# Frame for a 3.5 inch FPV quadcopter

## Who needs it and why
Flying schools run fleets of small first-person-view quadcopters and repair them themselves. They need a light bare frame, sold without electronics, that can be mended at the field.

## Goals
- Damage at one rotor is repaired without replacing the rest of the frame, in 15 minutes with pocket hand tools.
- The battery is swapped without disturbing the flight controller.
- In an edge-on landing, blades apart, flat ground touches the frame before the motor bodies.

## Must fit
- Propellers: 3.5 inch (88.9 mm). Rotors: 154 mm diagonal, equally spaced all round.
- Motors: 14.5 mm diameter, four M2 screws on a 9 mm circle. The shaft end and clip, 4 mm across, project through the base. Three leads run to each.
- Flight controller: M2 fixings on a 25.5 mm square. Its grommets, a canopy and their nuts need 8 mm of thread above the frame.
- Battery strap: 10 or 12 mm wide, 2 mm thick, packed loose.

## Limits
- Frame: at most 21 g. Complete aircraft: 250 g.
- Frame size: at most 145 x 145 x 23 mm, screws included.
- Thrust: 2.5 N per motor, in any attitude. Safety factor of at least 3 on strength.
- The frame's structure must not conduct between chafed motor leads or screen nearby antennas.
- Use: outdoors, 0 to 40 °C, damp grass, grit and constant vibration.

## Business
- 1,000 frames a year.
- A cheap product: schools also buy it for spares, so cost weighs heavily.
- The maker has a general shop for moulding, turning, printing, sheet metal, routing and machining, with outside finishers and distributors of stock materials and standard hardware.

The designer's answer:

## What the thrust asks of 21 g

The 154 mm diagonal puts each rotor 77 mm from the centre and 77 × √2 = 108.9 mm from its neighbour. Propellers of 88.9 mm then clear each other by 20 mm.

Two load cases follow. Each motor bends its support with 2.5 N. At full throttle the four motors pull with 10 N, and the strap must carry the battery along under the frame. With a 20.3 g frame, 229.7 g of the 250 g aircraft is payload. If all of it hangs on the strap, the pull is 10 × 229.7/250 = 9.2 N.

## Four arms round an open centre

A frame cut in one piece needs no joints, but one broken arm scraps it. Two long bars crossing at the centre have few joints too, but a break takes out two rotors, and the crossing fills the space where the strap must pass.

I use four identical arms. Their forked roots close into a square ring round an open well, clamped between two plates. In flight the battery hangs under the slotted plate and the controller sits on the opposite side, so a battery swap leaves the controller alone. The strap runs through the well, which is 3 mm of arm plus 1.5 mm of ring plate deep.

## Two screw patterns that must not meet

Each arm needs two screws to hold its angle. Four screws stand on a 30.5 mm square, on the arms' centrelines. The other four also carry the controller on its 25.5 mm square.

With both squares the same way round, the holes would be 21.57 − 18.03 = 3.5 mm apart, less than one 3.8 mm screw head. I therefore turn the controller's square by 45 degrees. Each arm's two screws are then 15.5 mm apart.

The arms and plates make a 6 mm stack, and a nut adds 1.6 mm. An M2 x 8 screw passes the nut by 0.4 mm, one pitch. For the controller's posts, M2 x 16 would leave 8.4 mm, barely the 8 mm asked. M2 x 18 leaves 10.4 mm and makes the frame 20 mm high over its heads. That length lies between the usual 16 and 20 mm, so its supply needs checking.

## A light sheet that does not conduct

Carbon-epoxy is the strongest light sheet, but it conducts and screens antennas. Aluminium 7075 conducts too, and a frame of the same shapes would weigh about 34 g with its screws and battery pad. Plywood insulates, but would crush under the screw heads.

That leaves glass-epoxy and phenolic laminate. The screws and nuts weigh about 4.9 g and the battery pad 1.7 g, which leaves 13.7 g of phenolic in a 20.3 g frame. In glass-epoxy the same pieces weigh 13.7 × 1.85/1.4 = 18 g, and the frame 25 g. Thinner glass-epoxy could meet the mass and would be stronger, but its sheet costs more and its fibres wear cutters faster.

I choose phenolic for the arms and plates because cost weighs heavily. The price is crash strength, which the check returns to.

## The beam between fork and motor

The arm is 3 mm thick. Its beam is about 7.0 mm wide where the 12 mm fork radius ends, 30.6 mm from the centre, and tapers towards the motor as the bending moment falls.

At the fork the moment is 2.5 × 46.4 = 116 N mm. The section modulus, less the edge chamfers, is about 10.1 mm³, so the stress is 11 MPa. Phenolic breaks near 100 MPa, a factor of about 9.

The motor pad has a 2.3 mm radius lobe round each screw. After the 0.4 mm chamfer, a flat 3.8 mm across remains, the diameter of an M2 cap head. A 4.6 mm hole clears the shaft end and clip.

A round-nosed tip reaches 14.8 mm past the motor axis, while the motor body reaches 7.25 mm. With two arms down on flat ground, the tips still lead the motors by 65.3 − 61.7 = 3.6 mm. The outline over the tips is 131 mm.

## Keeping a knocked arm straight

At 0.2 N m, an M2 screw clamps with roughly 0.2/(0.2 × 0.002) = 500 N. Thrust gives 2.5 × 55.4 = 139 N mm at the corner screw. Over the 8.8 mm to the second screw, measured along the arm, that is 16 N, so the joint stays closed.

A sideways knock tries to swing the arm. Plain butted roots would leave that to friction and the second screw. Here each root has a long prong that fits a rebate in the next arm, with 0.2 mm play on both faces. If the clamp slips, the heel behind the next corner screw stops the prong one way, and the rebate's side the other way. The keys run round the frame the same way, so one arm shape serves all four places.

A screw head bears on 7.5 mm², or 66 MPa. The smallest standard nut face, 3.07 mm across, gives about 139 MPa. Laminate takes some 250 MPa across its plies, so I leave out washers. Heads and nuts sit on plain holes. The 0.3 mm lead-ins are on the faces of the arms and ring plate that first meet the screw points.

## Plates that hold the strap

Both plates are 1.5 mm thick and share one outline, with material round the screws and scallops between them.

The slotted plate has four slots, so the strap can run either way. Each is 13.1 mm long, so a 12 mm strap passes, though its edges curl on the rounded ends. The arm behind covers part of the slot and leaves 5.5 mm clear. The 17.7 mm bridge between opposite slots hangs on four necks 5.3 mm wide. At 9.2/4 = 2.3 N each and 8.8 mm from the corner screw's head, the necks see about 10 MPa. The tension of the hand-tightened strap comes on top. A factor of 3 allows about 9.2 × 10/3 = 31 N in all, so that tension must be measured and limited.

The ring plate's opening follows the slots' outer edges, so the strap has the same room there.

The post heads stand 2 mm proud of the slotted plate and 32.3 mm apart on the battery side. A longer battery would rest on them, and the strap or a hard landing could press a lithium cell onto the steel until it is pierced and burns. A ring-shaped pad of 3 mm ABS is therefore taped to the plate, with a 4.4 mm hole round each of the eight heads. It sinks them 1 mm below the battery's seat, and the screws still come out through it. Its opening is as wide as the well, 28.8 mm, so the strap keeps its 5.5 mm. With 528 mm² of area it weighs 528 × 3 × 0.00105 = 1.7 g.

## Cutting 7,000 flat pieces a year

A moulded arm needs a tool, and a change to that tool for each change of shape. A laser chars the resin. Routing from sheet needs only programs and a backing board, and the outlines' tightest inside corner, 1.3 mm in the rebate, suits a 2.5 mm cutter.

Thirty-six arms share a sheet, turned over once for the second chamfer. Plates are cut 25 to a sheet in one set-up. So are the battery pads, from ABS sheet already backed with double-sided tape. That makes about 112 × 2 + 40 + 40 + 40 = 344 set-ups a year. The plates are tumbled so that no edge cuts the strap.

## Building it and changing an arm

The eight screws go into the slotted plate first and guide the arms and then the ring plate. Nuts follow with medium threadlocker, against vibration. The 2.2 mm holes leave the arms a little free, so they are set to equal motor spacing before the nuts are tightened crosswise. The battery pad is stuck on last, centred by the screw heads.

To change an arm, the school unscrews its motor, removes the battery, the canopy and the controller, takes out that arm's two screws and slackens the rest. The arm then slides straight outwards past its neighbours' keys. A 1.5 mm hex key and a 4 mm spanner do the frame work. Motor leads are taped along the arms, since tie slots would cut into the narrow beams.

## Check against the brief

**Fit:** met for the motor, controller and strap patterns, with 10.4 mm of thread against 8 mm. The 154 mm diagonal and equal spacing are met nominally and depend on setting the arms at assembly.

**Size and mass:** size is met, at 131 x 131 x 21 mm against 145 x 145 x 23 mm. Mass isn't shown: 20.3 g with the battery pad leaves 0.7 g for tape, threadlocker and thick or dense sheet, only 5% of the laminate's 13.7 g. Frames must be weighed and the sheet's thickness limited to suit. The 250 g aircraft is met if the added parts stay within 229.7 g.

**Thrust with a factor of 3:** met in the arms' beams, at about 9. The arms' roots and both plates also take this bending, which is to be tested. The strap bridge has about 10 under the flight pull alone, and stays open until the strap's tension is known.

**Insulation and antennas:** met by the laminate. The steel screws remain as small separate conductors, so the motor leads must be taped clear of them.

**Edge-on landing:** met with the frame square to flat ground, by 3.6 mm with two arms down. A tilted frame may touch a motor first.

**Battery swap:** met. **Repair at one rotor:** met for parts; the 15 minutes are to be tested, with fresh threadlocker on the slackened nuts. If its curing takes too long, the nuts must lock another way.

**Outdoor use:** to be tested, especially damp at cut edges and in the pad's tape. The screws' blackening protects little in damp grass, so they must change to stainless steel, like the nuts. **Cost:** not costed.

The main weakness is a hard landing. A tip breaks its arm at about 100 × 10.1/61.2 = 16.5 N, less than a firm thumb can push. If schools break too many arms, glass-epoxy, thinned to keep within 21 g, is the first change to consider.

The arms are also flexible. Treated as a beam 46 mm long and 5.5 mm wide, of 7 GPa and with a rigid root, one bends about 1 mm under thrust. With 10 g at its end it vibrates at 80 Hz at most, so controller tuning needs a flight test.

Last, the battery pad is unproven. The steel lies only 1 mm down in its holes, and a lithium cell that a hard landing forces onto it can be pierced and burn. Before release a test must prove that the pad keeps the battery off all eight heads.

design.py (build123d, millimetres) builds the pieces and their assembly, and ends with product, the parts list, where each made piece names the folder of its shop programs. Its other words: bodies: what moves as one, the first standing still; joins: how the copies of a body hold; order: each copy with the way it comes from, and how far; part_of: the larger machine; carries: the load of its use; yearly: how many are made in a year; spec: the ratings, loads, sizes and flows of such a product; tools: tool points with their payload.

FILE: design.py
"""Frame kit of a 3.5 inch FPV quadcopter: four keyed arms, clamped between two plates by eight M2 screws."""
from math import cos, radians, sqrt, tan

from build123d import *


# Frame
DIAGONAL = 154
ARMS = 4
ARM_ANGLE = 45
ARM_T = 3
PLATE_T = 1.5
LAMINATE = "phenolic laminate"
MOTOR_X = DIAGONAL / 2

# Clamp screws
CORNER_SQUARE = 30.5
BOARD_SQUARE = 25.5  # the 25.5 x 25.5 M2 pattern of all-in-one flight controllers, set as a diamond
CORNER_R = CORNER_SQUARE / sqrt(2)
POST_R = BOARD_SQUARE / sqrt(2)
SCREW_HOLE_D = 2.2  # ISO 273 fine for M2, for clamp and motor screws alike
# Arms and ring plate have a lead-in on the face that meets the screws' points. Heads and nuts bear on plain holes.
LEAD_IN = 0.3
LEAD_IN_ANGLE = 90

# Arm: root. The four roots close into a square ring round the strap well.
RIM = 20.9  # frame centre to the ring's outer side
WELL = 14.4  # frame centre to its inner side
SEAM_X = 19.2  # frame centre to the face that the next arm's long prong lies against, less its play
HEEL_W = 8  # the heel behind the corner screw stops that prong if a knock makes the clamp slip
KEY_PLAY = 0.2  # taken off the prong; two routed faces may each stand 0.1 proud
KEY_R = 1.3  # on the prong's nose and in its rebate, a little over the cutter's radius
CROTCH_R = 5
ROOT_EDGE_R = 0.6
FORK_R = 12

# Arm: beam, motor pad and guard tip
BEAM_ROOT_W = 7.7  # at the corner screw
BEAM_END_W = 3.6  # at the motor axis
MOTOR_PCD = 9  # 4 x M2 on a 9 mm circle, the base of 11xx to 14xx motors
SHAFT_HOLE_D = 4.6  # clears the motor's shaft end and clip
LOBE_R = 2.3
PAD_BLEND_R = 3
TIP_REACH = 14.8  # beyond the motor axis
TIP_R = 1.4
TIP_ANGLE = 12  # each flank
ARM_CHAMFER = 0.4

# Both plates: a crown at each post, an ear at each corner screw, scallops between; square edges, broken by tumbling
CROWN_REACH = 21.5
CROWN_R = 9
CROWN_ANGLE = 31
SCALLOP_X = 10.8
SCALLOP_R = 2.5
EAR_SHOULDER = (13.6, 18.9)
EAR_CORNER = 18.1
EAR_R = 1.5

# Ring opening and strap slots, which share one roof line under each post
ROOF_PEAK = 16
ROOF_ANGLE = 25
ROOF_R = 5
BRIDGE_W = 17.7  # between opposite slots
SLOT_END_R = 2.5  # leaves slots 13 long, for a 10 or 12 mm battery strap
SLOT_CHAMFER = 0.3  # on the well's side, where the strap turns under the bridge

# Battery pad: a ring on the slotted plate, as open as the well, so that the strap keeps its room
PAD_MATERIAL = "ABS"
PAD_T = 3  # sinks the screw heads 1 below the battery
PAD_HOLE_D = 4.4  # clears a head, so that the screws come out with the pad in place
PAD_WELL_R = 6.5

# ISO 4762 M2 screws and ISO 4032 M2 nuts
THREAD_D = 2
SHORT_SCREW_L = 8  # at the corners; one pitch stands past the nut
LONG_SCREW_L = 18
HEAD_D = 3.8
HEAD_H = 2
HEAD_EDGE_R = 0.2
SOCKET_AF = 1.5
SOCKET_DEPTH = 1.1
POINT_CHAMFER = 0.24
NUT_AF = 4
NUT_H = 1.6
NUT_CHAMFER_ANGLE = 30

# Heights of the undersides
HEAD_Z = LONG_SCREW_L
SLOTTED_Z = HEAD_Z - PLATE_T
ARM_Z = SLOTTED_Z - ARM_T
RING_Z = ARM_Z - PLATE_T
NUT_Z = RING_Z - NUT_H

# Ratings
FRAME_GRAMS = 20.3
FLYING_GRAMS = 250
PAYLOAD_GRAMS = FLYING_GRAMS - FRAME_GRAMS
SPAN = 131  # over the tips, along x and y
THRUST_N = 2.5  # of one 1104 motor with a 3.5 inch propeller, estimated

SIDE_ANGLES = [k * 360 / ARMS for k in range(ARMS)]
ARM_ANGLES = [ARM_ANGLE + angle for angle in SIDE_ANGLES]


def turned(point, angle):
    """A point of the XY plane, turned about the frame's centre."""
    spot = Vector(point).rotate(Axis.Z, angle)
    return spot.X, spot.Y


def all_round(corners):
    """The (point, radius) corners of one side, repeated on every side."""
    return [(turned(point, angle), radius) for angle in SIDE_ANGLES for point, radius in corners]


def rounded_polygon(corners):
    """A face through (point, radius) corners, counter-clockwise; a radius of 0 stays sharp."""
    with BuildSketch() as sketch:
        Polygon(*[point for point, _ in corners], align=None)
        for point, radius in corners:
            if radius:
                fillet(sketch.vertices().sort_by_distance(point)[0], radius)
    return sketch.sketch


CORNER_HOLES = [turned((CORNER_R, 0), angle) for angle in ARM_ANGLES]
POST_HOLES = [turned((POST_R, 0), angle) for angle in SIDE_ANGLES]
PLATE_HOLES = CORNER_HOLES + POST_HOLES
ARM_CLAMP_HOLES = [(CORNER_R, 0), turned((POST_R, 0), ARM_ANGLE)]
MOTOR_HOLES = [(MOTOR_X + x, y) for x, y in (turned((MOTOR_PCD / 2, 0), angle) for angle in ARM_ANGLES)]


def arm_root():
    """The fork: a long prong on +y that takes a post, and a rebate on -y for the long prong of the next arm."""
    rim, well, heel = RIM * sqrt(2), WELL * sqrt(2), HEEL_W / 2
    nose_x, nose_y = heel + KEY_PLAY, SEAM_X - KEY_PLAY
    return rounded_polygon([
        ((rim, 0), 0),
        ((rim - nose_y, nose_y), ROOT_EDGE_R),
        ((nose_x, nose_y), KEY_R),
        ((nose_x, well - nose_x), ROOT_EDGE_R),
        ((well - heel, heel), CROTCH_R),
        ((well - heel, -heel), ROOT_EDGE_R),
        ((SEAM_X, -heel), KEY_R),
        ((SEAM_X, SEAM_X - rim), ROOT_EDGE_R),
    ])


def motor_pad():
    """A lobe round each motor screw, with a waist between the lobes of each side."""
    half = MOTOR_PCD / 2 / sqrt(2)
    waist_y = half + sqrt((LOBE_R + PAD_BLEND_R) ** 2 - half**2)
    waists = [(MOTOR_X, waist_y), (MOTOR_X, -waist_y)]
    with BuildSketch() as sketch:
        Polygon(MOTOR_HOLES[0], waists[0], *MOTOR_HOLES[1:3], waists[1], MOTOR_HOLES[3], align=None)
        with Locations(*waists):
            Circle(PAD_BLEND_R, mode=Mode.SUBTRACT)
        with Locations(*MOTOR_HOLES):
            Circle(LOBE_R)
    return sketch.sketch


def guard_tip():
    """A round-nosed wedge that meets the ground before the motor's bell does."""
    slope = tan(radians(TIP_ANGLE))
    base = (TIP_REACH - TIP_R) * slope + TIP_R / cos(radians(TIP_ANGLE))
    return rounded_polygon([((MOTOR_X, -base), 0), ((MOTOR_X + base / slope, 0), TIP_R), ((MOTOR_X, base), 0)])


def arm_outline():
    """The arm lies along +x, the way its fibres run, with the frame's centre as its origin."""
    root, pad, tip = arm_root(), motor_pad(), guard_tip()
    with BuildSketch() as sketch:
        add(root)
        Polygon((CORNER_R, -BEAM_ROOT_W / 2), (MOTOR_X, -BEAM_END_W / 2),
                (MOTOR_X, BEAM_END_W / 2), (CORNER_R, BEAM_ROOT_W / 2), align=None)
        add(pad)
        add(tip)
        for side in (1, -1):
            fork = (RIM * sqrt(2) - BEAM_ROOT_W / 2, side * BEAM_ROOT_W / 2)
            fillet(sketch.vertices().sort_by_distance(fork)[0], FORK_R)
            for end in (1, -1):
                neck = (MOTOR_X + end * (MOTOR_PCD / 2 + LOBE_R), side * BEAM_END_W / 2)
                fillet(sketch.vertices().sort_by_distance(neck)[0], PAD_BLEND_R)
    return sketch.sketch


def plate_outline():
    """The scalloped outline that both plates and the battery pad share."""
    peak = CROWN_REACH + CROWN_R * (1 / cos(radians(CROWN_ANGLE)) - 1)
    scallop_y = peak - SCALLOP_X * tan(radians(CROWN_ANGLE))
    shoulder_x, shoulder_y = EAR_SHOULDER
    return rounded_polygon(all_round([
        ((EAR_CORNER, EAR_CORNER), EAR_R),
        ((shoulder_x, shoulder_y), EAR_R),
        ((SCALLOP_X, scallop_y), SCALLOP_R),
        ((0, peak), CROWN_R),
        ((-SCALLOP_X, scallop_y), SCALLOP_R),
        ((-shoulder_x, shoulder_y), EAR_R),
    ]))


def strap_slot():
    """The slot on +y: straight along the bridge, roof-shaped under the post."""
    foot = (ROOF_PEAK - BRIDGE_W / 2) / tan(radians(ROOF_ANGLE))
    return rounded_polygon([
        ((foot, BRIDGE_W / 2), SLOT_END_R),
        ((0, ROOF_PEAK), ROOF_R),
        ((-foot, BRIDGE_W / 2), SLOT_END_R),
    ])


def ring_opening():
    """The rounded octagon that the four roofs make."""
    corner = ROOF_PEAK / (1 + tan(radians(ROOF_ANGLE)))
    return rounded_polygon(all_round([((corner, corner), ROOF_R), ((0, ROOF_PEAK), ROOF_R)]))


def make_arm():
    outline = arm_outline()
    with BuildPart() as arm:
        extrude(outline, amount=ARM_T)
        levels = arm.edges().group_by(Axis.Z)
        chamfer(levels[0] + levels[-1], ARM_CHAMFER)
        with Locations((0, 0, ARM_T)), Locations(*ARM_CLAMP_HOLES):
            CounterSinkHole(SCREW_HOLE_D / 2, SCREW_HOLE_D / 2 + LEAD_IN, counter_sink_angle=LEAD_IN_ANGLE)
        with Locations(*MOTOR_HOLES):
            Hole(SCREW_HOLE_D / 2)
        with Locations((MOTOR_X, 0)):
            Hole(SHAFT_HOLE_D / 2)
    return arm.part


def make_slotted_plate():
    outline, slot = plate_outline(), strap_slot()
    with BuildPart() as plate:
        with BuildSketch():
            add(outline)
            with PolarLocations(0, ARMS):
                add(slot, mode=Mode.SUBTRACT)
        extrude(amount=PLATE_T)
        chamfer(plate.faces().sort_by(Axis.Z)[0].inner_wires().edges(), SLOT_CHAMFER)
        with Locations(*PLATE_HOLES):
            Hole(SCREW_HOLE_D / 2)
    return plate.part


def make_ring_plate():
    outline, opening = plate_outline(), ring_opening()
    with BuildPart() as plate:
        with BuildSketch():
            add(outline)
            add(opening, mode=Mode.SUBTRACT)
        extrude(amount=PLATE_T)
        with Locations((0, 0, PLATE_T)), Locations(*PLATE_HOLES):
            CounterSinkHole(SCREW_HOLE_D / 2, SCREW_HOLE_D / 2 + LEAD_IN, counter_sink_angle=LEAD_IN_ANGLE)
    return plate.part


def make_battery_pad():
    """The opening is chamfered on the battery's side, where the strap turns outwards."""
    outline = plate_outline()
    with BuildPart() as pad:
        with BuildSketch():
            add(outline)
            RectangleRounded(2 * WELL, 2 * WELL, PAD_WELL_R, mode=Mode.SUBTRACT)
        extrude(amount=PAD_T)
        chamfer(pad.faces().sort_by(Axis.Z)[-1].inner_wires().edges(), SLOT_CHAMFER)
        with Locations(*PLATE_HOLES):
            Hole(PAD_HOLE_D / 2)
    return pad.part


def make_screw(length):
    with BuildPart() as screw:
        Cylinder(HEAD_D / 2, HEAD_H, align=(Align.CENTER, Align.CENTER, Align.MIN))
        fillet(screw.edges().sort_by(Axis.Z)[-1], HEAD_EDGE_R)
        Cylinder(THREAD_D / 2, length, align=(Align.CENTER, Align.CENTER, Align.MAX))
        chamfer(screw.edges().sort_by(Axis.Z)[0], POINT_CHAMFER)
        with BuildSketch(Plane.XY.offset(HEAD_H)):
            RegularPolygon(SOCKET_AF / 2, 6, major_radius=False)
        extrude(amount=-SOCKET_DEPTH, mode=Mode.SUBTRACT)
    return screw.part


def make_nut():
    bore, face = THREAD_D / 2, NUT_AF / 2
    run = NUT_H / 2 / tan(radians(NUT_CHAMFER_ANGLE))
    with BuildPart() as nut:
        with BuildSketch():
            RegularPolygon(face, 6, major_radius=False)
        extrude(amount=NUT_H)
        with BuildSketch(Plane.XZ):
            Polygon((bore, 0), (face, 0), (face + run, NUT_H / 2), (face, NUT_H), (bore, NUT_H), align=None)
        revolve(axis=Axis.Z, mode=Mode.INTERSECT)
    return nut.part


if __name__ == "__main__":
    arm, nut = make_arm(), make_nut()
    short_screw, long_screw = make_screw(SHORT_SCREW_L), make_screw(LONG_SCREW_L)
    assembly = Compound(children=[
        Location((0, 0, SLOTTED_Z)) * make_slotted_plate(),  # Slotted plate-1
        *[Location((0, 0, ARM_Z), (0, 0, angle)) * arm for angle in ARM_ANGLES],  # Arm
        Location((0, 0, RING_Z)) * make_ring_plate(),  # Ring plate-1
        Location((0, 0, HEAD_Z)) * make_battery_pad(),  # Battery pad-1
        *[Location((x, y, HEAD_Z)) * short_screw for x, y in CORNER_HOLES],  # Corner screw
        *[Location((x, y, HEAD_Z)) * long_screw for x, y in POST_HOLES],  # Post screw
        *[Location((x, y, NUT_Z)) * nut for x, y in PLATE_HOLES],  # Nut
    ])


def copies(piece, count=ARMS):
    return [f"{piece}-{k + 1}" for k in range(count)]


CARBON = "#4e4a4e plastic"
UP, DOWN = [0, 0, 1], [0, 0, -1]
SCREWS, NUTS = copies("Corner screw") + copies("Post screw"), copies("Nut", len(PLATE_HOLES))

# The kit is sold without motors, board and battery, so it has no joints, drives, supply rails or cables.
# Its four rotor axes stand on the pads' shaft holes; the kit's loose battery strap is not fitted.
product = {
    "name": "154 mm true-X FPV quadcopter frame",
    "yearly": 1000,
    "part_of": "3.5 inch FPV quadcopter",
    "pieces": {
        "Arm": {"folder": "arm", "material": LAMINATE, "finish": CARBON},
        "Slotted plate": {"folder": "slotted_plate", "material": LAMINATE, "finish": CARBON},
        "Ring plate": {"folder": "ring_plate", "material": LAMINATE, "finish": CARBON},
        "Battery pad": {"folder": "battery_pad", "material": PAD_MATERIAL, "finish": CARBON},
        "Corner screw": {"bought": f"ISO4762 M{THREAD_D}x{SHORT_SCREW_L}", "finish": "blackened steel"},
        "Post screw": {"bought": f"ISO4762 M{THREAD_D}x{LONG_SCREW_L}", "finish": "blackened steel"},
        "Nut": {"bought": f"ISO4032 M{THREAD_D}", "finish": "stainless steel"},
    },
    "bodies": {"frame": ["Slotted plate-1"]},
    "joins": [
        *[[nut, screw, "glue"] for nut, screw in zip(NUTS, SCREWS)],
        ["Battery pad-1", "Slotted plate-1", "glue"],  # double-sided tape
    ],
    # The screws go in first, led by their own points, and guide all that follows. The arms are set to equal motor
    # spacing, and the nuts are tightened crosswise to 0.2 N m.
    "order": [
        {"put": ["Slotted plate-1"]},
        {"put": copies("Corner screw"), "from": UP, "travel": SHORT_SCREW_L + HEAD_H},
        {"put": copies("Post screw"), "from": UP, "travel": LONG_SCREW_L + HEAD_H},
        *[{"put": [name], "from": DOWN, "travel": LONG_SCREW_L} for name in copies("Arm")],
        {"put": ["Ring plate-1"], "from": DOWN, "travel": LONG_SCREW_L},
        {"put": NUTS, "from": DOWN, "travel": LONG_SCREW_L},
        {"put": ["Battery pad-1"], "from": UP, "travel": PAD_T},
    ],
    "tools": [{"on": "Slotted plate-1", "at": [0, 0, HEAD_Z], "payload_kg": PAYLOAD_GRAMS / 1000}],
    "carries": [{"on": ["Slotted plate-1"], "newtons": PAYLOAD_GRAMS / 1000 * 9.81}],
    "spec": {
        "size": [SPAN, SPAN, LONG_SCREW_L + PAD_T],
        "grams": FRAME_GRAMS,
        # The board sits on the four posts, which stand in the ring plate's holes
        "mates": [["Arm-1", f"PCD {MOTOR_PCD}"], ["Ring plate-1", f"holes {BOARD_SQUARE}"]],
        "loads": [
            *[{"on": name, "newtons": THRUST_N, "way": DOWN, "at": [*turned((MOTOR_X, 0), angle), ARM_Z]}
              for name, angle in zip(copies("Arm"), ARM_ANGLES)],
            {"on": "Slotted plate-1", "newtons": ARMS * THRUST_N * PAYLOAD_GRAMS / FLYING_GRAMS, "way": UP,
             "at": [0, 0, SLOTTED_Z]},
        ],
    },
}
